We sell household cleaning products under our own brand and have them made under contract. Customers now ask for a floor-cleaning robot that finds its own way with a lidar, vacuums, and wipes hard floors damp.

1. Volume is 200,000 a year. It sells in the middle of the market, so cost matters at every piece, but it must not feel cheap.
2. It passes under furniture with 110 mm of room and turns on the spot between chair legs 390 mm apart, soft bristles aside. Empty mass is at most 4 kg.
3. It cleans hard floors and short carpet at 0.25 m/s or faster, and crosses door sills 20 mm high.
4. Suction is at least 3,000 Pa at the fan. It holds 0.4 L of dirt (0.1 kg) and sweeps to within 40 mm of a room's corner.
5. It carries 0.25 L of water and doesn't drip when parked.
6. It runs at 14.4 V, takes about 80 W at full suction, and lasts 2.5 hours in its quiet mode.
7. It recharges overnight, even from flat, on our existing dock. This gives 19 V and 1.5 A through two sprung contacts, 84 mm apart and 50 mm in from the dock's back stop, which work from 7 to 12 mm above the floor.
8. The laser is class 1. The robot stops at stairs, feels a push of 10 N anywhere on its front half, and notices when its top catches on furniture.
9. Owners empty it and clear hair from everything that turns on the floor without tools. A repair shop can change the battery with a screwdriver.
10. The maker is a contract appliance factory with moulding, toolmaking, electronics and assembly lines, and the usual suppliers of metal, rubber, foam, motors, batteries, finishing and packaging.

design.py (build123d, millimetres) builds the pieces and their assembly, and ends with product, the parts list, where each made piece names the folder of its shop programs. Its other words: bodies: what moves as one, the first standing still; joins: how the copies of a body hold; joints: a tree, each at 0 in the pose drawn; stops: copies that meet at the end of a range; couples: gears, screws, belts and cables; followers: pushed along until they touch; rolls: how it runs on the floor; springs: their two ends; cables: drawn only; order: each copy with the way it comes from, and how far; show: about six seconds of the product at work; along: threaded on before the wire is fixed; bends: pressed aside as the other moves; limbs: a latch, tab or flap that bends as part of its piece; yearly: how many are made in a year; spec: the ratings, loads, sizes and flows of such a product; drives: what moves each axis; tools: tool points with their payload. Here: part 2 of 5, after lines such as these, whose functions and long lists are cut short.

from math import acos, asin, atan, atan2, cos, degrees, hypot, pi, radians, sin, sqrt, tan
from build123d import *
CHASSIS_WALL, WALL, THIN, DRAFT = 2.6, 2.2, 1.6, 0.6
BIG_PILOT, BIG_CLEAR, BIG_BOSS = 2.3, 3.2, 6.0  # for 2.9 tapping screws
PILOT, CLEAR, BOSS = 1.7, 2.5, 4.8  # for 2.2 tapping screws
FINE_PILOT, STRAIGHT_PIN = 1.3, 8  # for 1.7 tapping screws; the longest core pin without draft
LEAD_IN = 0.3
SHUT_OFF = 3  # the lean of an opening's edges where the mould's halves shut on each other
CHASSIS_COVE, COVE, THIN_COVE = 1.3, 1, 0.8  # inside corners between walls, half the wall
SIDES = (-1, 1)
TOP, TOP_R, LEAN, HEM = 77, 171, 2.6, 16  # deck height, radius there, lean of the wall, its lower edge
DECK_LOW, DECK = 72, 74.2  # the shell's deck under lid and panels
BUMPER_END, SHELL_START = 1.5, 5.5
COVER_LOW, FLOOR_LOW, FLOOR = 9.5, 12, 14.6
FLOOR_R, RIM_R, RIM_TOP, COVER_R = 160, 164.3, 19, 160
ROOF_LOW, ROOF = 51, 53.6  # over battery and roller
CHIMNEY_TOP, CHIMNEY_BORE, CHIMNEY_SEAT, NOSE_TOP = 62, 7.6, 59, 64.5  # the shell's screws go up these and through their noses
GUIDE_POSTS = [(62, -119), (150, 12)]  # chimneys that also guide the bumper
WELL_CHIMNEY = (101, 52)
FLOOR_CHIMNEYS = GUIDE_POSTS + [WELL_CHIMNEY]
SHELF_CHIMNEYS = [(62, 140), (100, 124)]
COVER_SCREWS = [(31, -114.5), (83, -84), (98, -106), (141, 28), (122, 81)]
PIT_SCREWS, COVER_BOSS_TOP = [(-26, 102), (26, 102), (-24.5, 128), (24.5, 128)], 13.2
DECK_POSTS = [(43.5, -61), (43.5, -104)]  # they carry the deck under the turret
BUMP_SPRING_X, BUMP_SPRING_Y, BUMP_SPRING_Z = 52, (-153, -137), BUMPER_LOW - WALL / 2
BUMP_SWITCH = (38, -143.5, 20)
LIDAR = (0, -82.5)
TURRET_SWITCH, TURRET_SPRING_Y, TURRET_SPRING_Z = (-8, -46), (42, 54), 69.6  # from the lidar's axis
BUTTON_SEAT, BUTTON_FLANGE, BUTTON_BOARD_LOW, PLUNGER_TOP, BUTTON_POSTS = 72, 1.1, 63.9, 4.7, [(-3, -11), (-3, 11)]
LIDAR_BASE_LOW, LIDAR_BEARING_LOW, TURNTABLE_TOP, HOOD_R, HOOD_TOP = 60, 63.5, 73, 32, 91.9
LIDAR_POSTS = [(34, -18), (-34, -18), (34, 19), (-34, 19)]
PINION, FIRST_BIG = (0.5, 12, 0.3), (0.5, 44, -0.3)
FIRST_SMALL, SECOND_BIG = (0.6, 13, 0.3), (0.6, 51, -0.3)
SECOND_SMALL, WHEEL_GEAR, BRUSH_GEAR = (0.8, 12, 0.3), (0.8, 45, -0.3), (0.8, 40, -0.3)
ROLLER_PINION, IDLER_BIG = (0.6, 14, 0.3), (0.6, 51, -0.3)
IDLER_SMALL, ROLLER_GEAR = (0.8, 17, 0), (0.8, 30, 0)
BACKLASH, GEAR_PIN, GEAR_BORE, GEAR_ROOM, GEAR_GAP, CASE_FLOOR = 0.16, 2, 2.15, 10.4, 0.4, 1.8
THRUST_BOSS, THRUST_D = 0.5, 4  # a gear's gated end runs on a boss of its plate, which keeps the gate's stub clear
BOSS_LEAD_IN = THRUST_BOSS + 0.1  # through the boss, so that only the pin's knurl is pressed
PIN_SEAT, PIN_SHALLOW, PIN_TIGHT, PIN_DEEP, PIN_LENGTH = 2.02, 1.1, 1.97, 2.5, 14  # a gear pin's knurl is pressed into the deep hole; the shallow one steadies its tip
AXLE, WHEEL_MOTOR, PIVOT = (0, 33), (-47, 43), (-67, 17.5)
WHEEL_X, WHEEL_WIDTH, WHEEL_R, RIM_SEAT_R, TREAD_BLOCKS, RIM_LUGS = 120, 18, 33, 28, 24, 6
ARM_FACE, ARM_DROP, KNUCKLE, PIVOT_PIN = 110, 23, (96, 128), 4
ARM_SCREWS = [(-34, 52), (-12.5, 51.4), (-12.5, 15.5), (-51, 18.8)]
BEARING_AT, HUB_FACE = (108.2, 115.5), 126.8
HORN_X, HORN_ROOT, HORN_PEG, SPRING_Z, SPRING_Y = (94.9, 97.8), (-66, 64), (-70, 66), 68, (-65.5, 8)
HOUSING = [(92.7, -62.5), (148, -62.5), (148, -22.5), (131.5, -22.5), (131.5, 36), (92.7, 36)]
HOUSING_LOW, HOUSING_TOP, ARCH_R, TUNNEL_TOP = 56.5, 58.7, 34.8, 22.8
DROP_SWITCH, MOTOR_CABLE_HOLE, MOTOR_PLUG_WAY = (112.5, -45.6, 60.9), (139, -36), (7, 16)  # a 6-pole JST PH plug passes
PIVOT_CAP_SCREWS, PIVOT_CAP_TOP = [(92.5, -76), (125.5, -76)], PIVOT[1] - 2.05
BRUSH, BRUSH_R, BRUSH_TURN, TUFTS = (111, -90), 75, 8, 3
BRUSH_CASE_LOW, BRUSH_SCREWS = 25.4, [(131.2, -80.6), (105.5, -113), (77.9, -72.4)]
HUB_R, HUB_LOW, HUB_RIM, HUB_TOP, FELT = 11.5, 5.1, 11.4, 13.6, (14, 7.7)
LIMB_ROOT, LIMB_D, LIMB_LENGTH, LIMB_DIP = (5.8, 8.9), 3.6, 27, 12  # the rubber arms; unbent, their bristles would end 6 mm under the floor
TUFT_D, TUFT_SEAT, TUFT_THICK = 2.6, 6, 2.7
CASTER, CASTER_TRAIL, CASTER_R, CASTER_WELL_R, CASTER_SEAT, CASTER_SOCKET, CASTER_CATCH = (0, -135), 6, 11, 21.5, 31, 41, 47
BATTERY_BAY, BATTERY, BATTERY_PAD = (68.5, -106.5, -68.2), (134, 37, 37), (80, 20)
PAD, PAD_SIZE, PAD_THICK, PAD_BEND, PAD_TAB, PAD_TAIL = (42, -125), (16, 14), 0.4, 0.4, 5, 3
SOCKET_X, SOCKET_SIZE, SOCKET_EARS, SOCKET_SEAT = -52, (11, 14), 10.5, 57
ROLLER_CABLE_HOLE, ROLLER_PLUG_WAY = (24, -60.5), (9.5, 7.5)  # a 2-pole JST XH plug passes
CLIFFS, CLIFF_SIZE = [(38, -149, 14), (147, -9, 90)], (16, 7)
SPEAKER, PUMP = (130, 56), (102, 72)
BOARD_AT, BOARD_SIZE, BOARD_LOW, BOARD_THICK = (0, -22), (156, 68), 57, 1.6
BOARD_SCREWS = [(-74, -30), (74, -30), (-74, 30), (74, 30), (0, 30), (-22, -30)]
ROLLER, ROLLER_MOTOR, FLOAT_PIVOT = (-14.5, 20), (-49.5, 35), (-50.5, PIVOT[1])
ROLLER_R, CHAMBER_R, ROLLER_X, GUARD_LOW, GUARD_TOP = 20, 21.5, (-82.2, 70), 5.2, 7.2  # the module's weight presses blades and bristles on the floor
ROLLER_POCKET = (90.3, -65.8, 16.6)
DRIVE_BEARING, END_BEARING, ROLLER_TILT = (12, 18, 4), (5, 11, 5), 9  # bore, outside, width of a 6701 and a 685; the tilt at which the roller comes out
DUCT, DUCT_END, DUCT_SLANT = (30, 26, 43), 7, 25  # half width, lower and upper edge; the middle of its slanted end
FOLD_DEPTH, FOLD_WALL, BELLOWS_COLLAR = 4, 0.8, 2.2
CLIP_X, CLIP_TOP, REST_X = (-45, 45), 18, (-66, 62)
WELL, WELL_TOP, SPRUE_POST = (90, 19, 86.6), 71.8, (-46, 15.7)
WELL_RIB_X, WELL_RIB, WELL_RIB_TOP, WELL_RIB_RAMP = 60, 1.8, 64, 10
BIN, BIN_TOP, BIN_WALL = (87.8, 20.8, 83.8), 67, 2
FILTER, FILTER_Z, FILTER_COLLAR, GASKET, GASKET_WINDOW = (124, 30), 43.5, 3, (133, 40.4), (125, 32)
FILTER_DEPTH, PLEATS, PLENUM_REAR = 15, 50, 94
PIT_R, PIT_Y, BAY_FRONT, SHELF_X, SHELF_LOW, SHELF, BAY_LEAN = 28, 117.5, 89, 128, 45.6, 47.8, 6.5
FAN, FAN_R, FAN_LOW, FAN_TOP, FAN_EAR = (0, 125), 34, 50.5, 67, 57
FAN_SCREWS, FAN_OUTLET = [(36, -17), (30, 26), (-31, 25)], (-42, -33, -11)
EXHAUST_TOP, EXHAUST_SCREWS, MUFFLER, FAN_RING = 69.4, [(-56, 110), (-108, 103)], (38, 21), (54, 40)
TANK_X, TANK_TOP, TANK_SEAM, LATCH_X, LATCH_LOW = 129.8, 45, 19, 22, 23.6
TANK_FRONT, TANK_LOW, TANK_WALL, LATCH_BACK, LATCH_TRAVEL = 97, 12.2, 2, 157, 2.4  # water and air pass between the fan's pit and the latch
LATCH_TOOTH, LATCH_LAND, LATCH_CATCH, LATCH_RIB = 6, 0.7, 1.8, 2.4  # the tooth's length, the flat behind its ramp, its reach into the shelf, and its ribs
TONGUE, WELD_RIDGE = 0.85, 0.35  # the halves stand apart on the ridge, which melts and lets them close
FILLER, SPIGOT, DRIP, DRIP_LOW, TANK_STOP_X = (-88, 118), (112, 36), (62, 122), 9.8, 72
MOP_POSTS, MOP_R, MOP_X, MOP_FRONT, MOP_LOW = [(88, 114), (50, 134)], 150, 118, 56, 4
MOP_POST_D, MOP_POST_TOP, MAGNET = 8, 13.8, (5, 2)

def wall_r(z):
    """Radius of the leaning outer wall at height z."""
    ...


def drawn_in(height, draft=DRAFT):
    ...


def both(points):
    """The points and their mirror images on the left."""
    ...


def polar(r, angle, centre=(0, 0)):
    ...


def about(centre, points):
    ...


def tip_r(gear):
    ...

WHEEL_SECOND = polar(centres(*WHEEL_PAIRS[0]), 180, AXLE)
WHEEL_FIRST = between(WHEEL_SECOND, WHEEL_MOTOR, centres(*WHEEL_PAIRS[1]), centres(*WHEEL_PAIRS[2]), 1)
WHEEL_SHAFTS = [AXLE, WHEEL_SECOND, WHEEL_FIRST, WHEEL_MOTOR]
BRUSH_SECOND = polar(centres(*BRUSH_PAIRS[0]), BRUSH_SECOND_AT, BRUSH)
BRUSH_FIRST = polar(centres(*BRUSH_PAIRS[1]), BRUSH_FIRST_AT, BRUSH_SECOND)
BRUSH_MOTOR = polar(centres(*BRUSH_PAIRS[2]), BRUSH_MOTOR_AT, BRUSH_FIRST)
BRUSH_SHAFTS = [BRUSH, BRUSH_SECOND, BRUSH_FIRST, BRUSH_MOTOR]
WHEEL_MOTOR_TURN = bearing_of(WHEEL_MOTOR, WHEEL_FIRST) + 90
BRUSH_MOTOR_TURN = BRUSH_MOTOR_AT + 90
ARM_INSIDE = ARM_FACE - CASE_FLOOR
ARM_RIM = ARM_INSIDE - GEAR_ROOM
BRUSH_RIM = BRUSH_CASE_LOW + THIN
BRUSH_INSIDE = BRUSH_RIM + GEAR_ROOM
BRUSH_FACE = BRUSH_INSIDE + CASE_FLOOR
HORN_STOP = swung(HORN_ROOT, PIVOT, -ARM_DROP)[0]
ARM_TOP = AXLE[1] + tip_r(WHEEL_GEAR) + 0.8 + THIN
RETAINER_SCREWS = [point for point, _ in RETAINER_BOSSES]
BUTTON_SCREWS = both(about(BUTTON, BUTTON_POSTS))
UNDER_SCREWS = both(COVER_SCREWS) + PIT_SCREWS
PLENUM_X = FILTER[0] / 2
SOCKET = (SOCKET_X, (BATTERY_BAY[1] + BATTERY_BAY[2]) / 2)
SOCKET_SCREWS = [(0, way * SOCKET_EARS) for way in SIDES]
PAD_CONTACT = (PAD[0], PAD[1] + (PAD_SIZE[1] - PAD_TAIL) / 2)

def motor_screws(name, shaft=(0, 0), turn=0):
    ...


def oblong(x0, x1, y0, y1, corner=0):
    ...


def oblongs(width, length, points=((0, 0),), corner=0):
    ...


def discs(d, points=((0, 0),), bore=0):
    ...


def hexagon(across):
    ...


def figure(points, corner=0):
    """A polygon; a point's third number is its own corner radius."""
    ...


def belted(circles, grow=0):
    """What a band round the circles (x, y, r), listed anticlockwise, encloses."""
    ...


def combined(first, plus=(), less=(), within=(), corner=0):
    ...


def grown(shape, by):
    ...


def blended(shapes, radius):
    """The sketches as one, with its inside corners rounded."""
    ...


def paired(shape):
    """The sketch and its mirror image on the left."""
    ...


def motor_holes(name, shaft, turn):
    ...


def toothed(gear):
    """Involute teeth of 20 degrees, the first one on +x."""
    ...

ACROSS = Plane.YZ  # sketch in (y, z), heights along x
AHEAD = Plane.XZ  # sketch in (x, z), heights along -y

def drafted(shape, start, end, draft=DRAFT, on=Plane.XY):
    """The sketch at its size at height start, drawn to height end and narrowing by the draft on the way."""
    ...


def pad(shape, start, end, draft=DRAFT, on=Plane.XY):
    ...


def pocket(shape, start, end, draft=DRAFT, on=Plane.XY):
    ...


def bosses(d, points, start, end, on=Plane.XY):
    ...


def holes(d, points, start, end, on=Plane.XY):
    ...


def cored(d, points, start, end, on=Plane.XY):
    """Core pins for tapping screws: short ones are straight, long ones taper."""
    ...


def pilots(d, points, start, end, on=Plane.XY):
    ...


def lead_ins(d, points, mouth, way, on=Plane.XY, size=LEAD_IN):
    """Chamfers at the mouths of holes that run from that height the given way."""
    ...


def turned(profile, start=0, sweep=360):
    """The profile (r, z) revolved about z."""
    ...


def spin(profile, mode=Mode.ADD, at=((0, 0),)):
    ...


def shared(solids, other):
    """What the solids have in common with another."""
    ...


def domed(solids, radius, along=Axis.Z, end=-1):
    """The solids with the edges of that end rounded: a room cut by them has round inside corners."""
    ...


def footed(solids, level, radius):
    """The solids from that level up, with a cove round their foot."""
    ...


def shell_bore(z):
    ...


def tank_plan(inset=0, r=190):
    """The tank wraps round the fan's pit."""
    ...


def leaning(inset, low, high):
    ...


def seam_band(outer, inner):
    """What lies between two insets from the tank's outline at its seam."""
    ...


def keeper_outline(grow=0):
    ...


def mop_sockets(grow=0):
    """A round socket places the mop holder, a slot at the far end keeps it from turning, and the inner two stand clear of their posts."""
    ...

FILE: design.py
def make_tank_floor():
    rim, top = wall_r(TANK_SEAM), TANK_LOW + TANK_WALL
    dish = turned([(0, TANK_LOW), (rim - 6, TANK_LOW), (rim - 0.1, TANK_SEAM - 2.2, 2), (rim, TANK_SEAM), (0, TANK_SEAM)], 270)
    basin = turned([(0, top), (rim - 6.8, top), (rim - TANK_WALL - 0.2, TANK_SEAM - 1.4), (rim - TANK_WALL - 0.1, TANK_SEAM + 2), (0, TANK_SEAM + 2)], 270)
    with BuildPart() as floor:
        add(shared(drafted(tank_plan(), TANK_SEAM, TANK_LOW), dish))
        add(domed(shared(drafted(tank_plan(TANK_WALL), TANK_SEAM, top), basin), COVE, end=0), mode=Mode.SUBTRACT)
        # the tongue that finds the upper half's rebate, and on it all round the energy director for the ultrasonic weld
        pad(seam_band(TANK_WALL / 2, TANK_WALL), TANK_SEAM, TANK_SEAM + TONGUE, 0)
        pad(seam_band(TANK_WALL / 2, TANK_WALL), TANK_SEAM + TONGUE, TANK_SEAM + TONGUE + WELD_RIDGE, 45)
        # blind sockets for the mop holder's posts and their magnets, and the drip holes
        pad(mop_sockets(1.65), top, MOP_POST_TOP + MAGNET[1] + THIN)
        pocket(mop_sockets(), TANK_LOW, MOP_POST_TOP, 0)
        pocket(mop_sockets(0.5), TANK_LOW, TANK_LOW + 0.5, 45)
        holes(MAGNET[0] + 0.1, both(MOP_POSTS), MOP_POST_TOP, MOP_POST_TOP + MAGNET[1])
        holes(5, both([DRIP]), TANK_LOW, top)
    return floor.part


def make_tank_latch():
    """Its guides slide in the tank on the gears' grease."""
    top, pocket_low = TANK_TOP - 1.2, 31.5
    body = figure([(-LATCH_X, LATCH_LOW), (LATCH_X, LATCH_LOW), (LATCH_X, top), (-LATCH_X, top)], 1)
    with BuildPart() as latch:
        add(shared(drafted(body, -LATCH_BACK - 3, -180, DRAFT, AHEAD), leaning(0.1, HEM, TOP)))
        pad(oblong(-LATCH_X - 2.3, LATCH_X + 2.3, LATCH_LOW, top), -LATCH_BACK - 3, -LATCH_BACK, 0, AHEAD)
        grip = drafted(oblong(-LATCH_X + 2.5, LATCH_X - 2.5, pocket_low, top - 1.8, 1.5), -180, -LATCH_BACK - 2.2, 1, AHEAD)
        add(domed(grip, COVE, Axis.Y, 0), mode=Mode.SUBTRACT)
        # the tooth of three ribs, the cored foot and the spring's room
        catch, crest = LATCH_BACK + LATCH_TOOTH, SHELF_LOW + LATCH_CATCH
        tooth = figure([(LATCH_BACK, top - 0.5), (catch, top - 0.5), (catch, crest), (catch - LATCH_LAND, crest), (LATCH_BACK, TANK_TOP)])
        for x in (-2 * LATCH_RIB, 0, 2 * LATCH_RIB):
            pad(tooth, x - LATCH_RIB / 2, x + LATCH_RIB / 2, 0, ACROSS)
        pocket(paired(oblong(5.5, LATCH_X - 2, LATCH_LOW + 1.8, pocket_low - 2, 0.8)), -LATCH_BACK, -169.5, DRAFT, AHEAD)
        pocket(oblong(-3.6, 3.6, LATCH_LOW - 1, pocket_low - 2), -LATCH_BACK, -170.5, DRAFT, AHEAD)
    return latch.part


def make_latch_keeper():
    with BuildPart() as keeper:
        pad(keeper_outline(), TANK_TOP - 1.2, TANK_TOP, 0)
        pocket(oblong(-6.3, 6.3, LATCH_BACK - 3, LATCH_BACK + LATCH_TOOTH + 0.3), TANK_TOP - 1.2, TANK_TOP, 0)
    return keeper.part


# ================================================================ Side brushes
def limb_place(k):
    """+z runs outward and down along the arm, from its root."""
    return Rot(0, 0, 360 * k / TUFTS) * Pos(LIMB_ROOT[0], 0, LIMB_ROOT[1]) * Rot(0, 90 + LIMB_DIP, 0)


def brush_hub(drilled):
    """A rounded cup, sunk into the belly, with three sockets; about the floor under its axis."""
    floor = HUB_LOW + 2
    seat = turned([(0, -1.08), (LIMB_D / 2, 0), (LIMB_D / 2, HUB_R), (0, HUB_R)])
    with BuildPart() as hub:
        spin([(3.8, HUB_LOW), (HUB_R - 0.2, HUB_LOW, 1.2), (HUB_R, HUB_RIM), (HUB_R - 1.6, HUB_RIM), (HUB_R - 1.8, floor), (5.3, floor), (5.2, HUB_TOP), (0, HUB_TOP), (0, floor), (3.7, floor)])
        for k in range(TUFTS):
            pad(Rot(0, 0, 360 * k / TUFTS) * oblong(4, HUB_R - 0.9, -2.7, 2.7), floor, HUB_RIM)
            if drilled:
                add(seat.moved(limb_place(k)), mode=Mode.SUBTRACT)
        pocket(oblongs(5.6, 5.6), HUB_TOP, floor)  # the gear's barbs catch under its end
        pocket(oblongs(6.4, 6.4), HUB_TOP, HUB_TOP - 0.5, 45)
    return hub.part


def make_brush_hub():
    return brush_hub(drilled=True)


def make_brush_arm():
    """Soft, so that it folds up on a rug or a sill."""
    r, seat = LIMB_D / 2, LIMB_LENGTH - TUFT_SEAT
    return lathe_part([(0, 0), (r - 0.3, 0), (r, 0.3), (r, seat - 4), (r + 0.5, seat - 1), (r + 0.5, LIMB_LENGTH), (TUFT_D / 2, LIMB_LENGTH), (TUFT_D / 2, seat), (0, seat)])


def make_bristle_tuft():
    """Nylon bristles, about the floor under the brush's axis: bound in their arm, they bend where they meet the floor and fan out on it."""
    middle = TUFT_THICK / 2
    bound = (LIMB_ROOT[1] - middle) / sin(radians(LIMB_DIP))
    knee = LIMB_ROOT[0] + bound * cos(radians(LIMB_DIP))
    with BuildPart() as tuft:
        pad(discs(TUFT_D), LIMB_LENGTH - TUFT_SEAT, bound, 0, Plane(limb_place(0)))
        for layer, (rise, count, spread) in enumerate(((-0.95, 5, 6.2), (0, 6, 7.4), (0.95, 5, 5.4))):
            strands = []
            for k in range(count):
                across, end = 2 * k / (count - 1) - 1, BRUSH_R - (k * 7 + layer * 3) % 4 * 0.7
                strands.append(figure([(knee - 1, across * 0.5 - 0.45), (end, across * spread - 0.55), (end, across * spread + 0.55), (knee - 1, across * 0.5 + 0.45)]))
            pad(combined(strands[0], strands[1:]), middle + rise - 0.4, middle + rise + 0.4, 0)
    return tuft.part


# ================================================================ Chassis and bottom cover
def housing_plan(grow=0):
    outline = figure([(*point, corner) for point, corner in zip(HOUSING, (2, 10, 3, 3, 3, 2))])
    return grown(outline, grow) if grow else outline


def tunnel_plans(grow=0):
    """The tunnel for the arm's knuckle, and the narrower one that holds its pin."""
    y = PIVOT[0]
    knuckle = oblong(KNUCKLE[0] - 0.4 - grow, KNUCKLE[1] + 0.4 + grow, y - 4.8 - grow, HOUSING[0][1] + 1)
    return knuckle, oblong(KNUCKLE[0] - 4.3 - grow, KNUCKLE[1] + 4.3 + grow, y - 2.12 - grow, y + 2.12 + grow)


def arch(grow=0):
    """The cap over the right wheel."""
    low = HOUSING_LOW - 2
    box = drafted(oblong(ARM_FACE - 0.2 - grow, HOUSING[3][0] - drawn_in(low - FLOOR_LOW) + grow, -40, 40), low, TOP)[0]
    return shared(drafted(discs(2 * (ARCH_R + grow), [AXLE]), 100, 140, 0, ACROSS), box)[0]


def pit_plan(grow=0, front=BAY_FRONT):
    return combined(oblong(-PIT_R - grow, PIT_R + grow, front, PIT_Y), [discs(2 * (PIT_R + grow), [(0, PIT_Y)])])


def air_plan(grow=0, front=BAY_FRONT):
    """The fan's pit, and the plenum that gathers the air from the filter's whole width."""
    return combined(pit_plan(grow, front), [oblong(-PLENUM_X - grow, PLENUM_X + grow, front, PLENUM_REAR + grow)])


def pivot_cap_plan(grow=0):
    """A fork under both ends of the right arm's pin; its long prong also carries the roller's trunnion."""
    (inner, outer), y, prong = KNUCKLE, PIVOT[0], FLOAT_PIVOT[0] + 3
    outline = figure([(88, y - 12.5, 2), (outer, y - 12.5, 2), (outer + 5, y - 7.5, 2), (outer + 5, y + 2.8), (outer + 0.8, y + 2.8), (outer + 0.8, y - 5.3), (inner - 0.8, y - 5.3), (inner - 0.8, y + 2.8),
                      (HOUSING[0][0] + 0.9, y + 2.8), (HOUSING[0][0] + 0.9, prong), (ROLLER_POCKET[0], prong), (ROLLER_POCKET[0], y - 3), (88, y - 5.3)])
    return grown(outline, grow) if grow else outline


def pivot_cap_seat():
    """Open to the knuckle's tunnel, with a notch for the stub of the cap's gate."""
    front = pivot_cap_plan().bounding_box().min.Y
    return combined(pivot_cap_plan(0.2), [oblong(KNUCKLE[0] - 1, KNUCKLE[1] + 1, PIVOT[0] - 6, PIVOT[0] + 3), oblongs(5, 1.4, [(sum(KNUCKLE) / 2, front)])])


def make_pivot_cap():
    """One shape for both sides, turned over on the left."""
    with BuildPart() as cap:
        pad(pivot_cap_plan(), FLOOR_LOW, PIVOT_CAP_TOP)
        pocket(discs(CLEAR, PIVOT_CAP_SCREWS), PIVOT_CAP_TOP, FLOOR_LOW, -DRAFT)
    return cap.part


def caster_bore(top=CASTER_CATCH + 1):
    """It narrows to a bead that snaps into the stem's groove and slopes both ways, so that the caster pulls out."""
    outline = [(2.5, CASTER_SEAT), (2.18, CASTER_SEAT + 0.4), (2.03, CASTER_CATCH - 0.8), (1.7, CASTER_CATCH - 0.1), (1.7, CASTER_CATCH), (1.7, CASTER_CATCH + 0.2), (2.05, CASTER_CATCH + 1)]
    return turned([(0, CASTER_SEAT), *[point for point in outline if point[1] <= top], (0, top)], 45).moved(Pos(CASTER))


def plug_ways(grow=0):
    """Slots for the motors' plugs, in the wheel housings and in the roller's roof."""
    return [oblongs(width + 2 * grow, length + 2 * grow, points, 1.5) for (width, length), points in ((MOTOR_PLUG_WAY, both([MOTOR_CABLE_HOLE])), (ROLLER_PLUG_WAY, [ROLLER_CABLE_HOLE]))]


def bays_plan(grow=0):
    """Battery bay and roller tunnel."""
    (battery_x, battery_front, battery_rear), (roller_x, roller_front, roller_rear) = BATTERY_BAY, ROLLER_POCKET
    return combined(oblong(-battery_x - grow, battery_x + grow, battery_front - grow, battery_rear + grow, 2 + grow),
                    [oblong(-roller_x - grow, roller_x + grow, roller_front - grow, roller_rear + grow, 2 + grow)])


HORN_SLOT_LOW, SILL_TOP = 40, FILTER_Z - GASKET[1] / 2 + 0.5


def horn_slots():
    x0, x1 = HORN_X
    return drafted(paired(oblong(x0 - 0.5, x1 + 0.5, -68, HORN_STOP - 0.02 - drawn_in(HOUSING_LOW - HORN_SLOT_LOW, SHUT_OFF))), HORN_SLOT_LOW, HOUSING_TOP + 1, -SHUT_OFF)


BELLOWS_WAY_FRONT, BELLOWS_WAY_LOW = ROLLER_POCKET[2] - 0.2, DUCT[1] - FOLD_DEPTH - 1.5


def open_notches():
    """Cuts from above through walls and roofs: the bellows' way and the air socket's seat."""
    low = BELLOWS_WAY_LOW
    inlet = oblong(-DUCT[0] - FOLD_DEPTH - 1.5, DUCT[0] + FOLD_DEPTH + 1.5, BELLOWS_WAY_FRONT, WELL[1] + 1)
    socket = oblong(SPIGOT[0] - 4.1, SPIGOT[0] + 4.1, WELL[2] - 2, BAY_FRONT + 0.4)
    return (drafted(inlet, low, ROOF_LOW, -SHUT_OFF) + drafted(grown(inlet, drawn_in(ROOF_LOW - low, SHUT_OFF)), ROOF_LOW, TOP, -DRAFT)
            + drafted(socket, SPIGOT[1] - 4, TOP, -SHUT_OFF))


def plenum_window():
    """Cut from below, behind the sill and through the well's rear wall."""
    plan = oblong(-PLENUM_X + 0.3, PLENUM_X - 0.3, WELL[2] - 1, BAY_FRONT + 3)
    return drafted(plan, FLOOR_LOW, SILL_TOP) + drafted(grown(plan, -drawn_in(SILL_TOP - FLOOR_LOW)), SILL_TOP, SHELF_LOW - 0.5, SHUT_OFF)


def well_ribs():
    """The bin slides down them, and they hold its gasket squeezed against the well's rear wall."""
    root, crest = WELL[1] - CHASSIS_WALL / 2, BIN[1] + drawn_in(BIN_TOP - FLOOR)
    ribs = drafted(paired(oblong(WELL_RIB_X - WELL_RIB / 2, WELL_RIB_X + WELL_RIB / 2, root, crest)), FLOOR, WELL_RIB_TOP)
    ramp = figure([(root, FLOOR), (crest, FLOOR), (crest, WELL_RIB_TOP - WELL_RIB_RAMP), (root, WELL_RIB_TOP)])
    return shared(ribs, drafted(ramp, -WELL[0], WELL[0], 0, ACROSS)[0])


def bay_flank(z):
    """The sides of the tank's bay and the ends of its front wall lie in one leaning plane."""
    return SHELF_X + drawn_in(SHELF_LOW - z, BAY_LEAN)


def bay_way(top, front, rear):
    return drafted(figure([(-bay_flank(FLOOR_LOW), FLOOR_LOW), (bay_flank(FLOOR_LOW), FLOOR_LOW), (bay_flank(top), top), (-bay_flank(top), top)]), -front, -rear, 0, AHEAD)[0]


def cliff_plans(grow):
    front, flank = (Pos(x, y) * Rot(0, 0, turn) * oblongs(CLIFF_SIZE[0] + 2 * grow, CLIFF_SIZE[1] + 2 * grow) for x, y, turn in CLIFFS)
    return paired(combined(front, [flank]))


def switch_holes(way):
    """One of the two holes of each bumper and drop switch, as (point, height of its seat): -1 takes a peg, 1 a screw."""
    return [(point, z) for x, y, z in (BUMP_SWITCH, DROP_SWITCH) for point in both([(x + way * 3.25, y + 1.75)])]


def chimney_plans(wall=0):
    """The chimney beside the bin's well shares the well's wall."""
    (x, y), r = WELL_CHIMNEY, CHIMNEY_BORE / 2 + wall
    foot = WELL[0] + CHASSIS_WALL - wall / 2
    return paired(combined(discs(2 * r, FLOOR_CHIMNEYS), [figure([(foot, y - r, 1.5), (x, y - r), (x, y + r), (foot, y + r, 1.5)])]))


CONTACT_SEAT = FLOOR_LOW + 1.4


def chassis_housings():
    """Shelf, bays, wheel housings and the bin's well, still solid: tier on tier, with coves at their feet and between them."""
    (well_x, well_front, well_rear), (x, y), r = WELL, WELL_CHIMNEY, CHIMNEY_BORE / 2 + 2
    well = oblong(-well_x - 2.9, well_x + 2.9, well_front - 2.8, well_rear + 2.7, 3)
    chimneys = paired(combined(discs(2 * r, [WELL_CHIMNEY]), [oblong(well_x, x, y - r, y + r)]))
    wheels = paired(housing_plan(CHASSIS_WALL))
    shelf = combined(oblong(-SHELF_X - 9, SHELF_X + 9, well_rear, 180), within=[discs(2 * 169.7)], corner=2)
    bridge = oblong(-DUCT[0] - FOLD_DEPTH - 6, DUCT[0] + FOLD_DEPTH + 6, well_front - 6.6, well_front + 2, 2)  # it carries the well's wall over the bellows
    plans = [well, bridge, chimneys, wheels, bays_plan(CHASSIS_WALL), shelf]
    flank = figure([(bay_flank(FLOOR), FLOOR), (180, FLOOR), (180, SHELF), (bay_flank(SHELF), SHELF)])
    with BuildPart() as housings:
        add(footed(drafted(blended(plans, 2), FLOOR, SHELF), FLOOR, CHASSIS_COVE))
        pocket(paired(flank), -well_rear + 3, -180, 0, AHEAD)
        for count, top in ((5, ROOF), (4, HOUSING_TOP), (3, CHIMNEY_TOP), (2, WELL_TOP)):
            pad(blended(plans[:count], 2), FLOOR, top)
        add(shared(footed(drafted(well, FLOOR, WELL_TOP), SHELF, CHASSIS_COVE), drafted(oblong(-100, 100, well_rear + 1, 100), FLOOR, TOP, 0)[0]))
        on_roof = drafted(oblong(-well_x - 1.5, well_x + 1.5, HOUSING[0][1] + 3, well_front), FLOOR, TOP, 0)[0]
        add(shared(footed(drafted(blended(plans[:4], 2), FLOOR, HOUSING_TOP), ROOF, CHASSIS_COVE), on_roof))
    return housings.part

def make_chassis():
    well_x, well_front, well_rear = WELL
    with BuildPart() as chassis:
        # the dish, wider where the shell's wall comes down to it
        spin([(0, FLOOR_LOW), (FLOOR_R, FLOOR_LOW), (FLOOR_R + 3, RIM_TOP - WALL, CHASSIS_COVE), (RIM_R, RIM_TOP - WALL), (RIM_R, RIM_TOP), (FLOOR_R + 2, RIM_TOP), (FLOOR_R - 1, FLOOR, CHASSIS_COVE), (0, FLOOR)])
        pad(combined(discs(2 * shell_bore(RIM_TOP) - 0.5, bore=2 * FLOOR_R + 6), within=[oblong(-180, 180, SHELL_START + 0.5, 180)]), RIM_TOP - WALL, RIM_TOP, 0)
        # housings that stand on it
        knuckle, pin = tunnel_plans(WALL)
        hood = shared(footed([arch(WALL)], HOUSING_TOP, COVE), drafted(housing_plan(CHASSIS_WALL), FLOOR, TOP)[0])[0]
        add(chassis_housings())
        add([hood, hood.mirror(Plane.YZ)]
            + drafted(paired(knuckle), FLOOR, TUNNEL_TOP + WALL) + drafted(paired(pin), FLOOR, PIVOT[1] + 2.05 + WALL)
            + footed(drafted(discs(2 * (CASTER_WELL_R + WALL), [CASTER]), FLOOR, CASTER_SEAT + WALL), FLOOR, COVE) + drafted(discs(8.4, [CASTER]), CASTER_SEAT, CASTER_SOCKET)
            + drafted(combined(discs(6.8, [CASTER]), less=[oblongs(1.6, 8, [CASTER])]), CASTER_SOCKET, CASTER_CATCH + 1) + drafted(paired(pivot_cap_plan(2.4)), FLOOR, PIVOT_CAP_TOP + WALL))
        # a wall round the shelf, with ribs
        ribs = oblongs(1.6, 14, both([(42, 155), (78, 141.4)]))
        inner, outer, lean = 166.2, 168.6, drawn_in(WELL_TOP - SHELF)
        wall = turned([(inner - 2, SHELF - 1), (outer, SHELF - 1), (outer, SHELF), (outer - lean, WELL_TOP), (inner + lean, WELL_TOP), (inner, SHELF, CHASSIS_COVE), (inner - 2, SHELF)], 0, 180)
        add(shared(drafted(oblong(-116, 116, 60, 180), SHELF - 1, WELL_TOP), wall) + drafted(ribs, SHELF, FAN_TOP))
        pad(discs(4.6, [SPRUE_POST]), ROOF, WELL_TOP)
        # their rooms, open below
        knuckle, pin = tunnel_plans()
        bay = combined(oblong(-SHELF_X - 12, SHELF_X + 12, BAY_FRONT, 190), less=[air_plan(WALL, BAY_FRONT - 1)], corner=2)
        pit = domed(drafted(air_plan(), FLOOR_LOW, SHELF_LOW), COVE)[0].cut(*drafted(discs(BOSS + 1.4, PIT_SCREWS), FLOOR_LOW, SHELF_LOW, -DRAFT))
        cap = arch()
        cap = cap.fillet(COVE, cap.edges().filter_by(GeomType.LINE, reverse=True))
        add(domed(drafted(bays_plan(), FLOOR_LOW, ROOF_LOW) + drafted(paired(housing_plan()), FLOOR_LOW, HOUSING_LOW), CHASSIS_COVE) + [cap, cap.mirror(Plane.YZ)]
            + domed(drafted(paired(knuckle), FLOOR_LOW, TUNNEL_TOP), THIN_COVE) + drafted(paired(pin), FLOOR_LOW, PIVOT[1] + 2.05)
            + drafted(paired(oblong(ROLLER_POCKET[0] - 1, HOUSING[0][0] + 1, FLOAT_PIVOT[0] - 2.15, FLOAT_PIVOT[0] + 2.15)), FLOOR_LOW, FLOAT_PIVOT[1] + 2.1)
            + drafted(paired(pivot_cap_seat()), FLOOR_LOW, PIVOT_CAP_TOP)
            + domed(drafted(discs(2 * CASTER_WELL_R, [CASTER]), FLOOR_LOW, CASTER_SEAT), COVE)
            + shared(domed(drafted(bay, FLOOR_LOW, SHELF_LOW), COVE), bay_way(SHELF, well_rear, 200)) + pit.solids(), mode=Mode.SUBTRACT)
        # the bin's well, with its window to the plenum over a sill, on which the gasket's lower edge seals
        add(domed(drafted(oblong(-well_x, well_x, well_front, well_rear, 1.5), FLOOR, WELL_TOP + 1, -DRAFT), CHASSIS_COVE, end=0), mode=Mode.SUBTRACT)
        add(footed(drafted(oblong(-PLENUM_X - 3, PLENUM_X + 3, well_rear - 2.6, well_rear + 0.4), FLOOR, SILL_TOP), FLOOR, THIN_COVE))
        add(well_ribs())
        add(plenum_window() + open_notches() + horn_slots(), mode=Mode.SUBTRACT)
        # chimneys, posts, seats and stops
        floor_chimneys, shelf_chimneys = both(FLOOR_CHIMNEYS), both(SHELF_CHIMNEYS)
        spring_x, (_, spring_back) = BUMP_SPRING_X, BUMP_SPRING_Y
        cradle = combined(oblong(spring_x - 5, spring_x + 5, spring_back - 8, spring_back + 2), less=[oblong(spring_x - 3.2, spring_x + 3.2, spring_back - 9, spring_back - 0.09)])
        hook = sum(HORN_X) / 2, SPRING_Y[1] + 2.1
        add(footed(drafted(discs(CHIMNEY_BORE + 4, both(GUIDE_POSTS)), FLOOR, CHIMNEY_TOP), FLOOR, COVE) + footed(drafted(discs(CHIMNEY_BORE + 3.3, shelf_chimneys), SHELF, CHIMNEY_TOP), SHELF, THIN_COVE)
            + drafted(discs(5, both(DECK_POSTS)), ROOF, DECK_LOW) + drafted(discs(BOSS + 0.2, both(PIVOT_CAP_SCREWS)), PIVOT_CAP_TOP + 1, 23.4)
            + drafted(discs(BOSS + 0.2, both(COVER_SCREWS)), FLOOR, 21) + drafted(discs(BOSS + 0.2, both(BRUSH_SCREWS)), FLOOR, BRUSH_CASE_LOW)
            + drafted(discs(BIG_BOSS + 0.2, about(LIDAR, LIDAR_POSTS)), ROOF, LIDAR_BASE_LOW) + drafted(discs(BOSS, about(BOARD_AT, BOARD_SCREWS)), ROOF, BOARD_LOW)
            + drafted(discs(BOSS + 0.2, BUTTON_SCREWS), ROOF, BUTTON_BOARD_LOW) + drafted(discs(BIG_BOSS + 0.2, about(FAN, FAN_SCREWS)), SHELF, FAN_EAR)
            + drafted(discs(BOSS + 0.4, EXHAUST_SCREWS), SHELF, EXHAUST_TOP - THIN)
            + [post for point, z in switch_holes(-1) + switch_holes(1) for post in drafted(discs(4.2, [point]), FLOOR if z < HOUSING_TOP else HOUSING_TOP, z)]
            + drafted(discs(BOSS, about(SOCKET, SOCKET_SCREWS)), ROOF, SOCKET_SEAT) + drafted(discs(6, both([PAD_CONTACT])), FLOOR, RIM_TOP)
            + drafted(paired(cradle), FLOOR, BUMP_SPRING_Z + 4) + drafted(paired(oblong(spring_x - 0.8, spring_x + 0.8, spring_back - 8, spring_back)), FLOOR, BUMP_SPRING_Z - 3.1)
            + drafted(discs(4.4, both([hook])), HOUSING_TOP, WELL_TOP) + drafted(oblongs(1.5, 5, both([(hook[0], hook[1] + 4)])), HOUSING_TOP, SPRING_Z - 2)
            + drafted(cliff_plans(1.5), FLOOR, FLOOR + 3, 0) + drafted(discs(31.4, [SPEAKER]), FLOOR, FLOOR + 5) + drafted(discs(19, [PUMP]), FLOOR, FLOOR + 6)
            + drafted(paired(oblong(99, 107, AXLE[0] - 0.8, AXLE[0] + 0.8)), HOUSING_LOW, ARM_TOP)
            + drafted(paired(oblong(TANK_STOP_X - 0.8, TANK_STOP_X + 0.8, BAY_FRONT - 1, TANK_FRONT + 0.25)), SHELF_LOW, SHELF_LOW - 6))
        add([peg for point, z in switch_holes(-1) for peg in drafted(discs(1.9, [point]), z, z + 3, 0)])
        spin([(0, CHIMNEY_TOP), (3, CHIMNEY_TOP), (3, NOSE_TOP - 0.5), (2.5, NOSE_TOP), (0, NOSE_TOP)], at=floor_chimneys + shelf_chimneys)
        # their holes
        add(drafted(chimney_plans(), FLOOR_LOW, CHIMNEY_SEAT) + drafted(discs(CHIMNEY_BORE - 0.7, shelf_chimneys), SHELF_LOW, CHIMNEY_SEAT)
            + drafted(discs(BIG_CLEAR, floor_chimneys + shelf_chimneys), CHIMNEY_SEAT, NOSE_TOP) + cored(PILOT, both(PIVOT_CAP_SCREWS), PIVOT_CAP_TOP, 22.1)
            + cored(PILOT, UNDER_SCREWS, COVER_BOSS_TOP, 19.8) + drafted(discs(7.2, UNDER_SCREWS), FLOOR_LOW, COVER_BOSS_TOP, 0) + drafted(discs(3.4, PIT_SCREWS), SHELF, 21.5)
            + [hole for point, z in switch_holes(1) for hole in cored(FINE_PILOT, [point], z, z - 5)] + cored(PILOT, about(SOCKET, SOCKET_SCREWS), SOCKET_SEAT, ROOF_LOW)
            + drafted(oblongs(8, PAD_SIZE[1] + 2, both([PAD])), FLOOR_LOW, CONTACT_SEAT, 0) + drafted(discs(2.92, both([PAD_CONTACT])), CONTACT_SEAT, RIM_TOP, 0)
            + cored(PILOT, both(BRUSH_SCREWS), BRUSH_CASE_LOW, BRUSH_CASE_LOW - 7) + cored(BIG_PILOT, about(LIDAR, LIDAR_POSTS), LIDAR_BASE_LOW, ROOF_LOW + 1.1)
            + cored(PILOT, about(BOARD_AT, BOARD_SCREWS), BOARD_LOW, ROOF_LOW) + cored(PILOT, BUTTON_SCREWS, BUTTON_BOARD_LOW, BUTTON_BOARD_LOW - 7)
            + cored(BIG_PILOT, about(FAN, FAN_SCREWS), FAN_EAR, FAN_EAR - 7.9) + cored(PILOT, EXHAUST_SCREWS, EXHAUST_TOP - THIN, SHELF + 6)
            + [caster_bore()], mode=Mode.SUBTRACT)
        # seats and ways through floor and roofs
        through_floor = combined(cliff_plans(-1.2), [discs(FELT[0] + 0.6, both([BRUSH]))])
        through_housings = combined(plug_ways()[0], [paired(oblong(HORN_X[1], HORN_X[1] + 7, -61.5, -52))])
        through_roof = combined(plug_ways()[1], [oblongs(SOCKET_SIZE[0] + 0.3, SOCKET_SIZE[1] + 0.3, [SOCKET])])
        through_shelf = combined(discs(FAN_RING[1], [FAN]), [oblong(-6.5, 6.5, LATCH_BACK - 1, LATCH_BACK + LATCH_TOOTH + 0.2)])
        holes(5, RETAINER_SCREWS, FLOOR_LOW, RIM_TOP)
        add(drafted(through_floor, FLOOR_LOW, FLOOR, 0) + drafted(through_housings, HOUSING_LOW - COVE, HOUSING_TOP, 0) + drafted(through_roof, ROOF_LOW - COVE, ROOF, 0) + drafted(through_shelf, SHELF_LOW - COVE, SHELF, 0)
            + drafted(cliff_plans(0.1), FLOOR, FLOOR + 3, 0) + drafted(discs(28.1, [SPEAKER]), FLOOR + 5, FLOOR + 2, 0) + drafted(discs(25, [SPEAKER]), FLOOR + 2, FLOOR, 0)
            + drafted(discs(15.55, [PUMP]), FLOOR + 6, FLOOR), mode=Mode.SUBTRACT)
    return chassis.part


def make_bottom_cover():
    pad_x, pad_y = PAD
    plate = combined(combined(discs(2 * COVER_R), within=[oblong(-180, 180, -180, TANK_FRONT + 9)]), [pit_plan(10)], corner=4)
    rests = [oblong(x - 5, x + 5, ROLLER[0] + CHAMBER_R + 3.8, ROLLER_POCKET[2] + 2) for x in REST_X]
    mouth = combined(oblong(-89.6, 89.6, FLOAT_PIVOT[0] - 1.5, ROLLER_POCKET[2] - 0.6), less=rests, corner=1.5)
    wheels = paired(combined(oblong(93.8, HOUSING[3][0] - 0.6, -36, 36, 3), [oblong(93.8, ARM_FACE + 1, PIVOT[0] + 1, 0, 2)]))
    slots = oblongs(PAD_TAB + 0.8, 1.4, both([(pad_x, pad_y + side * (PAD_SIZE[1] / 2 - 0.1)) for side in SIDES]))
    with BuildPart() as cover:
        pad(plate, FLOOR_LOW, COVER_LOW, 55)  # a ramp for sills
        pad(discs(6.9, UNDER_SCREWS), FLOOR_LOW, COVER_BOSS_TOP, 0)
        pocket(combined(mouth, [wheels, slots, cliff_plans(-0.7), discs(2 * CASTER_WELL_R - 1, [CASTER]), discs(2 * HUB_R + 3, both([BRUSH])), discs(5, both(PIVOT_CAP_SCREWS))]), COVER_LOW, FLOOR_LOW, 0)
        holes(4.6, UNDER_SCREWS, COVER_LOW, COVER_BOSS_TOP - 1.8)
        holes(CLEAR, UNDER_SCREWS, COVER_LOW, COVER_BOSS_TOP)
        # a wall that fills the foot of the plenum's window and backs the filter's gasket
        pad(oblong(-PLENUM_X + 0.65, PLENUM_X - 0.65, WELL[2], BAY_FRONT - 0.3), FLOOR_LOW, FILTER_Z - GASKET_WINDOW[1] / 2 + 0.5)
        fillet(cover.edges(Select.LAST).filter_by(Axis.X).group_by(Axis.Z)[0], THIN_COVE)
    return cover.part


PAD_HIGH = FLOOR_LOW - COVER_LOW + 2 * PAD_THICK
PAD_LEG = PAD_HIGH + PAD_TAIL - 2 * (PAD_BEND + PAD_THICK) + pi / 2 * (PAD_BEND + PAD_THICK / 2)  # before it is folded


def pad_strip(folded):
    """A brass pad with a tab at each end; the tabs go up through the cover and are folded over."""
    (width, length), t, r, half = PAD_SIZE, PAD_THICK, PAD_BEND, PAD_SIZE[1] / 2
    if folded:
        outer = [(half, 0, r + t), (half, PAD_HIGH, r + t), (half - PAD_TAIL, PAD_HIGH)]
        inner = [(half - PAD_TAIL, PAD_HIGH - t), (half - t, PAD_HIGH - t, r), (half - t, t, r)]
    else:
        outer, inner = [(half, 0, r + t), (half, PAD_LEG)], [(half - t, PAD_LEG), (half - t, t, r)]
    flipped = lambda points: [(-point[0], *point[1:]) for point in points[::-1]]
    with BuildPart() as strip:
        pad(figure(outer + inner + flipped(inner) + flipped(outer)), -PAD_TAB / 2, PAD_TAB / 2, 0, ACROSS)
        pad(oblongs(width, length - 2 * (r + t) - 1, corner=1.5), 0, t, 0)
    return strip.part


def make_charging_pad():
    return pad_strip(True)


def make_battery_pad():
    with BuildPart() as foam:
        pad(oblongs(*BATTERY_PAD, corner=2), 0, 1.5, 0)
    return foam.part


# ================================================================ Gears
# z = 0 is the inside of the plate that carries the motor
NEAR, STEP, FAR_SIDE = GEAR_GAP, 6, GEAR_ROOM - GEAR_GAP
GATED_NEAR, GATED_FAR = THRUST_BOSS + 0.1, GEAR_ROOM - THRUST_BOSS - 0.1


def teeth(gear, start, end):
    pad(toothed(gear), start, end, 0)


def hollow_web(gear, hub_d, start, end):
    pocket(discs(2 * tip_r(gear) - 4.5 * gear[0] - 3.4, bore=hub_d), start, end, 2)


def compound_gear(near, far, step, lead_in_near=False):
    """The pinion's end takes the gate."""
    start, end = (GATED_NEAR, GEAR_ROOM - 0.1) if far[1] > near[1] else (0.1, GATED_FAR)
    with BuildPart() as gear:
        teeth(near, max(NEAR, start), step)
        teeth(far, step, min(FAR_SIDE, end))
        if far[1] > near[1]:
            hollow_web(far, 6.4, FAR_SIDE, step + 1.8)
        else:
            hollow_web(near, 6, NEAR, step - 1.8)
        pad(discs(4.2), start, end, 0)
        holes(GEAR_BORE, [(0, 0)], 0, GEAR_ROOM)
        lead_ins(GEAR_BORE, [(0, 0)], *((start, 1) if lead_in_near else (end, -1)))
    return gear.part


def make_first_gear():
    return compound_gear(FIRST_BIG, FIRST_SMALL, STEP - 2.1)


def make_second_gear():
    return compound_gear(SECOND_SMALL, SECOND_BIG, STEP)


def make_roller_idler():
    return compound_gear(IDLER_SMALL, IDLER_BIG, STEP, lead_in_near=True)


def make_motor_pinion():
    with BuildPart() as pinion:
        teeth(PINION, NEAR, STEP - 1.1)
        holes(1.95, [(0, 0)], 0, STEP)  # pressed on the 2 mm shaft
        lead_ins(1.95, [(0, 0)], NEAR, 1)
    return pinion.part


def make_roller_pinion():
    with BuildPart() as pinion:
        teeth(ROLLER_PINION, STEP - 0.4, GATED_FAR)
        pad(discs(5.6), STEP - 0.4, STEP - 3.2, 0)
        holes(2.25, [(0, 0)], 0, GEAR_ROOM)  # pressed on the 2.3 mm shaft
        lead_ins(2.25, [(0, 0)], STEP - 3.2, 1)
    return pinion.part


AXLE_HEAD, AXLE_END, AXLE_SEAT = 8, 5, 2.3  # the hexagons across flats; the head's seat in the gear
AXLE_TIGHT = 0.04  # takes up the backlash; the flats carry the torque, head and washer the thrust


def make_wheel_gear():
    with BuildPart() as gear:
        teeth(WHEEL_GEAR, NEAR, STEP - 0.6)
        hollow_web(WHEEL_GEAR, 13.4, STEP - 0.6, NEAR + 2)
        pad(discs(8), NEAR, 0, 0)
        pocket(hexagon(AXLE_HEAD - AXLE_TIGHT), STEP - 0.6, AXLE_SEAT, 0)
        holes(6 - AXLE_TIGHT, [(0, 0)], 0, AXLE_SEAT)
        lead_ins(AXLE_HEAD, [(0, 0)], STEP - 0.6, -1, size=0.8)
        lead_ins(6, [(0, 0)], AXLE_SEAT, -1)
    return gear.part


def make_brush_gear():
    shoulder, ledge, end = BRUSH_INSIDE - HUB_TOP, BRUSH_INSIDE - HUB_LOW - 2, BRUSH_INSIDE - HUB_LOW - 0.6
    barb = figure([(1.5, ledge - 0.05), (2.65, ledge - 0.05), (2.98, ledge + 0.45), (2.98, ledge + 0.7), (2.6, end), (1.5, end)])
    with BuildPart() as gear:
        teeth(BRUSH_GEAR, GATED_NEAR, STEP - 0.6)
        hollow_web(BRUSH_GEAR, 9.6, STEP - 0.6, GATED_NEAR + 2)
        pad(discs(9.4), STEP - 0.6, GEAR_ROOM - 0.1)  # rides on the plate
        pad(discs(7.95), GEAR_ROOM - 0.1, shoulder)
        pad(oblongs(5.5, 5.5, corner=0.6), shoulder, end)
        pocket(discs(3.7), GATED_NEAR, shoulder - 3.8)
        # the square is split, and its barbs slope both ways, so that the brush pulls off
        pad(paired(barb), -1.5, 1.5, 0, AHEAD)
        pocket(oblongs(1.8, 9), end, shoulder - 0.3)
    return gear.part


def make_roller_gear():
    """Its hub runs in the drive's bearing, and its socket takes the roller's square."""
    bore, _, width = DRIVE_BEARING
    with BuildPart() as gear:
        teeth(ROLLER_GEAR, NEAR, STEP - 0.6)
        hollow_web(ROLLER_GEAR, 5.2, STEP - 0.6, STEP - 2.6)
        spin([(0, NEAR), (bore / 2 + 0.7, NEAR), (bore / 2 + 0.7, 0), (bore / 2 + 0.02, 0), (bore / 2 + 0.02, -width), (bore / 2 - 0.4, -width - 1), (0, -width - 1)])
        pad(discs(5), STEP - 0.6, GEAR_ROOM - 0.1)
        pad(discs(3.5), GEAR_ROOM - 0.1, GEAR_ROOM + 1.6, 0)
        pocket(oblongs(7.25, 7.25, corner=1), -width - 1, 1.4)
        lead_ins(7.25, [(0, 0)], -width - 1, 1, size=1)
    return gear.part


# ================================================================ Wheel modules
def gear_case_plan(grow=0):
    return belted([(*AXLE, ARM_TOP - AXLE[1]), (*WHEEL_MOTOR, 13.2), (*WHEEL_FIRST, tip_r(FIRST_BIG) + 0.8 + THIN)], grow)


def gear_arm(side, drilled=True):
    """The gear case of a wheel, which is also its swinging arm."""
    link = belted([(*PIVOT, 4), (PIVOT[0] + 24, PIVOT[1] + 4.6, 4.8)])
    boss_end, middle = BEARING_AT[1] + 5, sum(KNUCKLE) / 2
    with BuildPart() as arm:
        add(domed(drafted(gear_case_plan(), ARM_RIM, ARM_FACE, on=ACROSS), THIN_COVE + THIN, Axis.X))
        pad(link, ARM_RIM, ARM_FACE, on=ACROSS)
        room = combined(gear_case_plan(-THIN), [belted([(PIVOT[0] + 6.2, PIVOT[1] + 1.2, 2.2), (PIVOT[0] + 11, PIVOT[1] + 2.1, 2.3)])], [discs(BOSS - 0.2, ARM_SCREWS)])
        add(domed(drafted(room, ARM_RIM, ARM_INSIDE, on=ACROSS), THIN_COVE, Axis.X), mode=Mode.SUBTRACT)
        holes(5.7, motor_screws("Wheel motor", WHEEL_MOTOR, WHEEL_MOTOR_TURN), ARM_INSIDE, ARM_INSIDE - THIN_COVE, ACROSS)  # flat seats for the motor's screws
        pilots(PILOT, ARM_SCREWS, ARM_RIM, ARM_INSIDE, ACROSS)
        # knuckle, cored and then drilled; the knurl of the pivot pin bites in its middle
        pad(discs(7.7, [PIVOT]), ARM_FACE, KNUCKLE[1], on=ACROSS)
        pad(discs(7, [PIVOT]), ARM_RIM, KNUCKLE[0], on=ACROSS)
        for end in KNUCKLE:
            pocket(discs(PIVOT_PIN - 0.7, [PIVOT]), middle, end, -0.52, ACROSS)
        if drilled:
            holes(PIVOT_PIN, [PIVOT], *KNUCKLE, ACROSS)
        # seats of the two 686 bearings
        bosses(17.6, [AXLE], ARM_FACE, boss_end, ACROSS)
        fillet(arm.edges(Select.LAST).group_by(Axis.X)[0], THIN_COVE)
        holes(11, [AXLE], ARM_INSIDE, boss_end, ACROSS)
        for start in BEARING_AT:
            holes(12.94, [AXLE], start, start + 5, ACROSS)
        lead_ins(12.94, [AXLE], ARM_INSIDE, 1, ACROSS, 0.4)
        lead_ins(12.94, [AXLE], boss_end, -1, ACROSS, 0.4)
        # gear pins, and the motor's spigot and screws
        bosses(THRUST_D, [WHEEL_SECOND], ARM_INSIDE, ARM_INSIDE - THRUST_BOSS, ACROSS)
        for shaft, mouth in ((WHEEL_FIRST, ARM_INSIDE), (WHEEL_SECOND, ARM_INSIDE - THRUST_BOSS)):
            holes(PIN_SEAT, [shaft], mouth, ARM_INSIDE + PIN_SHALLOW, ACROSS)
            lead_ins(PIN_SEAT, [shaft], mouth, 1, ACROSS)
        pocket(motor_holes("Wheel motor", WHEEL_MOTOR, WHEEL_MOTOR_TURN), ARM_INSIDE, ARM_FACE, 0, ACROSS)
        if side < 0:
            mirror(about=Plane.YZ, mode=Mode.REPLACE)
    return arm.part


def make_left_gear_arm():
    return gear_arm(-1)


def make_right_gear_arm():
    return gear_arm(1)


def arm_cover(side):
    """It carries the horn for the spring, whose rear edge is the stop and whose peg works the drop switch."""
    y, z = HORN_ROOT
    horn = figure([(y, z), polar(7, ARM_DROP - 90, HORN_ROOT), (-50, 52), (-52, 40), (-59.5, 38.5), (y - 7, z - 1), (y - 7, SPRING_Z + 2.4, 2), (y, SPRING_Z + 2),
                   (y + 5.5, SPRING_Z + 2, 1.5), (y + 5.5, SPRING_Z - 2, 1.5), (y, SPRING_Z - 2)])
    with BuildPart() as cover:
        pad(combined(gear_case_plan(), [discs(7.6, ARM_SCREWS[3:])]), ARM_RIM, ARM_RIM - THIN, 0, ACROSS)
        pad(horn, HORN_X[1], HORN_X[0], 0, ACROSS)
        bosses(3, [HORN_PEG], HORN_X[1], HORN_X[1] + 6.2, ACROSS)
        holes(1.5, [(y + 3, SPRING_Z)], *HORN_X, ACROSS)
        bosses(5, WHEEL_SHAFTS[1:3], ARM_RIM - THIN, ARM_RIM - PIN_DEEP - 1, ACROSS)
        bosses(THRUST_D, [WHEEL_FIRST], ARM_RIM, ARM_RIM + THRUST_BOSS, ACROSS)
        holes(PIN_TIGHT, WHEEL_SHAFTS[1:3], ARM_RIM + THRUST_BOSS, ARM_RIM - PIN_DEEP - 0.1, ACROSS)
        lead_ins(PIN_TIGHT, [WHEEL_SECOND], ARM_RIM, -1, ACROSS)
        lead_ins(PIN_TIGHT, [WHEEL_FIRST], ARM_RIM + THRUST_BOSS, -1, ACROSS, BOSS_LEAD_IN)
        holes(CLEAR, ARM_SCREWS, ARM_RIM, ARM_RIM - THIN, ACROSS)
        if side < 0:
            mirror(about=Plane.YZ, mode=Mode.REPLACE)
    return cover.part


def make_left_arm_cover():
    return arm_cover(-1)


def make_right_arm_cover():
    return arm_cover(1)


AXLE_SHANK = BEARING_AT[1] + 5 - ARM_INSIDE + AXLE_SEAT
AXLE_TIP = HUB_FACE + 0.15  # the washer clamps on steel and leaves the bearings their end play
AXLE_LENGTH = AXLE_TIP - ARM_INSIDE + AXLE_SEAT
AXLE_HEAD_HEIGHT, AXLE_TAPPED, AXLE_DRILLED, AXLE_NOSE = 3, 7, 9, 2.3


def make_axle():
    """z = 0 is the underside of its head."""
    with BuildPart() as axle:
        pad(hexagon(AXLE_HEAD), 0, -AXLE_HEAD_HEIGHT, 0)
        spin([(0, 0), (3, 0), (3, AXLE_SHANK - 0.5), (2.9, AXLE_SHANK), (0, AXLE_SHANK)])
        pad(hexagon(AXLE_END), AXLE_SHANK, AXLE_LENGTH, 0)
        spin([(AXLE_NOSE, AXLE_LENGTH), (AXLE_NOSE + 1, AXLE_LENGTH - 1), (AXLE_NOSE + 1, AXLE_LENGTH)], Mode.SUBTRACT)
        spin([(0, AXLE_LENGTH), (1.5, AXLE_LENGTH), (1.5, AXLE_LENGTH - AXLE_TAPPED), (1.25, AXLE_LENGTH - AXLE_TAPPED), (1.25, AXLE_LENGTH - AXLE_DRILLED), (0, AXLE_LENGTH - AXLE_DRILLED - 0.75)], Mode.SUBTRACT)
    return axle.part


def rim_lugs(grow=0):
    """They key the tyre against turning and walking off."""
    lugs = [Rot(0, 0, 360 * k / RIM_LUGS) * oblong(RIM_SEAT_R - 1, RIM_SEAT_R + 1.1 + grow, -2 - grow, 2 + grow) for k in range(RIM_LUGS)]
    return drafted(combined(lugs[0], lugs[1:]), -2 - grow, 2 + grow, 0)


def make_wheel_hub():
    """z = 0 is the wheel's middle; +z is outboard."""
    half, face, seat = WHEEL_WIDTH / 2 - 0.3, HUB_FACE - WHEEL_X, BEARING_AT[1] + 5 - WHEEL_X
    with BuildPart() as hub:
        spin([(0, seat), (4, seat), (4, seat + 0.6), (5.2, seat + 0.6), (5.3, face - 2, COVE), (RIM_SEAT_R - 2.1, face - 2, COVE), (RIM_SEAT_R - 1.9, -half), (RIM_SEAT_R - 0.1, -half),
              (RIM_SEAT_R, 0), (RIM_SEAT_R - 0.1, half), (RIM_SEAT_R - 1.8, half), (RIM_SEAT_R - 2.4, face, COVE), (0, face)])
        add(rim_lugs())
        spokes = [Rot(0, 0, 120 * k) * oblong(10, RIM_SEAT_R - 1.5, -0.7, 0.7) for k in range(3)]
        pad(combined(spokes[0], spokes[1:]), face - 2, -half + 5)
        # openings for fingers, to pull hair from the axle
        bars = [Rot(0, 0, 120 * k) * oblong(0, RIM_SEAT_R, -4, 4) for k in range(3)]
        pocket(combined(discs(49, bore=21), less=bars, corner=2), face - 2, face, 0)
        pocket(hexagon(AXLE_END - AXLE_TIGHT), seat, face, 0)
        lead_ins(AXLE_END, [(0, 0)], seat, 1, size=0.6)
    return hub.part


def make_tyre():
    half = WHEEL_WIDTH / 2
    with BuildPart() as tyre:
        pad(discs(2 * WHEEL_R - 3.2, bore=2 * RIM_SEAT_R - 1.4), -half, half, 0)  # the bore as moulded, 2.5 % under the rim
        for row in SIDES:
            blocks = [Rot(0, 0, 360 * (k + row / 4) / TREAD_BLOCKS) * oblong(WHEEL_R - 2.5, WHEEL_R + 1, -2.9, 2.9) for k in range(TREAD_BLOCKS)]
            pad(combined(blocks[0], blocks[1:], within=[discs(2 * WHEEL_R)]), 0, row * half, 0)
        add(rim_lugs(0.05), mode=Mode.SUBTRACT)
    return tyre.part


SPRINGS = {  # wire, outside, fitted length
    "wheel": (0.7, 7, SPRING_Y[1] - SPRING_Y[0]),
    "bumper": (0.45, 6, BUMP_SPRING_Y[1] - BUMP_SPRING_Y[0]),
    "turret": (0.4, 4, TURRET_SPRING_Y[1] - TURRET_SPRING_Y[0]),
    "latch": (0.4, 5.6, 29.5 - LATCH_LOW + LATCH_TRAVEL),
}


def coil(wire, outside, length):
    with BuildPart() as spring:
        pad(discs(outside, bore=outside - 2 * wire), 0, length, 0)
    return spring.part


def make_wheel_spring():
    return coil(*SPRINGS["wheel"])


def make_bumper_spring():
    return coil(*SPRINGS["bumper"])


def make_turret_spring():
    return coil(*SPRINGS["turret"])


def make_latch_spring():
    return coil(*SPRINGS["latch"])


# ================================================================ Side brush drives
def brush_case_plan(grow=0):
    second = (*BRUSH_SECOND, tip_r(SECOND_BIG) + 0.8 + THIN)
    return combined(belted([(*BRUSH, tip_r(BRUSH_GEAR) + 0.8 + THIN), second], grow), [belted([second, (*BRUSH_MOTOR, 13.4)], grow)])


def brush_flange():
    ears = [belted([(*point, 3.2), (*shaft, 9)]) for point, shaft in zip(BRUSH_SCREWS, (BRUSH, BRUSH_FIRST, BRUSH_SECOND))]
    return combined(brush_case_plan(), ears, [discs(CLEAR, BRUSH_SCREWS)])


def brush_case(side):
    with BuildPart() as case:
        pad(brush_flange(), BRUSH_RIM, BRUSH_RIM + 2, 1)
        add(domed(drafted(brush_case_plan(-0.1), BRUSH_RIM + 2, BRUSH_FACE, 1), THIN_COVE + THIN))
        add(domed(drafted(brush_case_plan(-THIN), BRUSH_RIM, BRUSH_INSIDE), THIN_COVE), mode=Mode.SUBTRACT)
        bosses(6.4, [BRUSH], BRUSH_INSIDE, BRUSH_INSIDE - THRUST_BOSS)
        bosses(3.45, [BRUSH], BRUSH_INSIDE - THRUST_BOSS, BRUSH_INSIDE - THRUST_BOSS - 3)
        bosses(THRUST_D, [BRUSH_SECOND], BRUSH_INSIDE, BRUSH_INSIDE - THRUST_BOSS)
        for shaft, mouth in ((BRUSH_FIRST, BRUSH_INSIDE), (BRUSH_SECOND, BRUSH_INSIDE - THRUST_BOSS)):
            holes(PIN_SEAT, [shaft], mouth, BRUSH_INSIDE + PIN_SHALLOW)
            lead_ins(PIN_SEAT, [shaft], mouth, 1)
        pocket(motor_holes("Brush motor", BRUSH_MOTOR, BRUSH_MOTOR_TURN), BRUSH_INSIDE, BRUSH_FACE, 0)
        if side < 0:
            mirror(about=Plane.YZ, mode=Mode.REPLACE)
    return case.part


def make_left_brush_case():
    return brush_case(-1)


def make_right_brush_case():
    return brush_case(1)


NECK_LOW = HUB_TOP + 1.9


def brush_plate(side):
    with BuildPart() as plate:
        pad(brush_flange(), BRUSH_RIM, BRUSH_CASE_LOW, 0)
        bosses(12, [BRUSH], BRUSH_CASE_LOW, NECK_LOW)
        pocket(discs(8.1, [BRUSH]), BRUSH_RIM, NECK_LOW)
        bosses(5, BRUSH_SHAFTS[1:3], BRUSH_CASE_LOW, BRUSH_CASE_LOW - 2)
        bosses(THRUST_D, [BRUSH_FIRST], BRUSH_RIM, BRUSH_RIM + THRUST_BOSS)
        holes(PIN_TIGHT, BRUSH_SHAFTS[1:3], BRUSH_RIM + THRUST_BOSS, BRUSH_RIM - PIN_DEEP - 0.1)
        lead_ins(PIN_TIGHT, [BRUSH_SECOND], BRUSH_RIM, -1)
        lead_ins(PIN_TIGHT, [BRUSH_FIRST], BRUSH_RIM + THRUST_BOSS, -1, size=BOSS_LEAD_IN)
        lead_ins(8.1, [BRUSH], BRUSH_RIM, -1)
        if side < 0:
            mirror(about=Plane.YZ, mode=Mode.REPLACE)
    return plate.part


def make_left_brush_plate():
    return brush_plate(-1)


def make_right_brush_plate():
    return brush_plate(1)


def make_felt_seal():
    with BuildPart() as felt:
        pad(discs(FELT[0], bore=FELT[1]), 0, 1.5, 0)
    return felt.part


# ================================================================ Caster, about the floor under its swivel
FORK_LOW, FORK_GAP = 23.6, 8.2


def make_caster_fork():
    cheek = figure([(CASTER_TRAIL - 5, CASTER_R - 4.5, 4), (CASTER_TRAIL + 5, CASTER_R - 4.5, 4), (14, FORK_LOW + 0.5), (-10, FORK_LOW + 0.5)])
    with BuildPart() as fork:
        spin([(2.08, FORK_LOW + LEAD_IN), (2.08 + LEAD_IN, FORK_LOW), (18, FORK_LOW, COVE), (18.1, 17), (20, 17), (19.8, FORK_LOW + 2, 1.5), (4.6, FORK_LOW + 2, COVE), (4.5, CASTER_SEAT - 0.05), (2.08, CASTER_SEAT - 0.05)])
        add(shared(drafted(paired(oblong(FORK_GAP - 0.1, FORK_GAP + 2.8, -20, 20)), FORK_LOW + 0.5, 0), drafted(cheek, -20, 20, 0, ACROSS)[0]))
        holes(2.94, [(CASTER_TRAIL, CASTER_R)], -12, 12, ACROSS)
    return fork.part
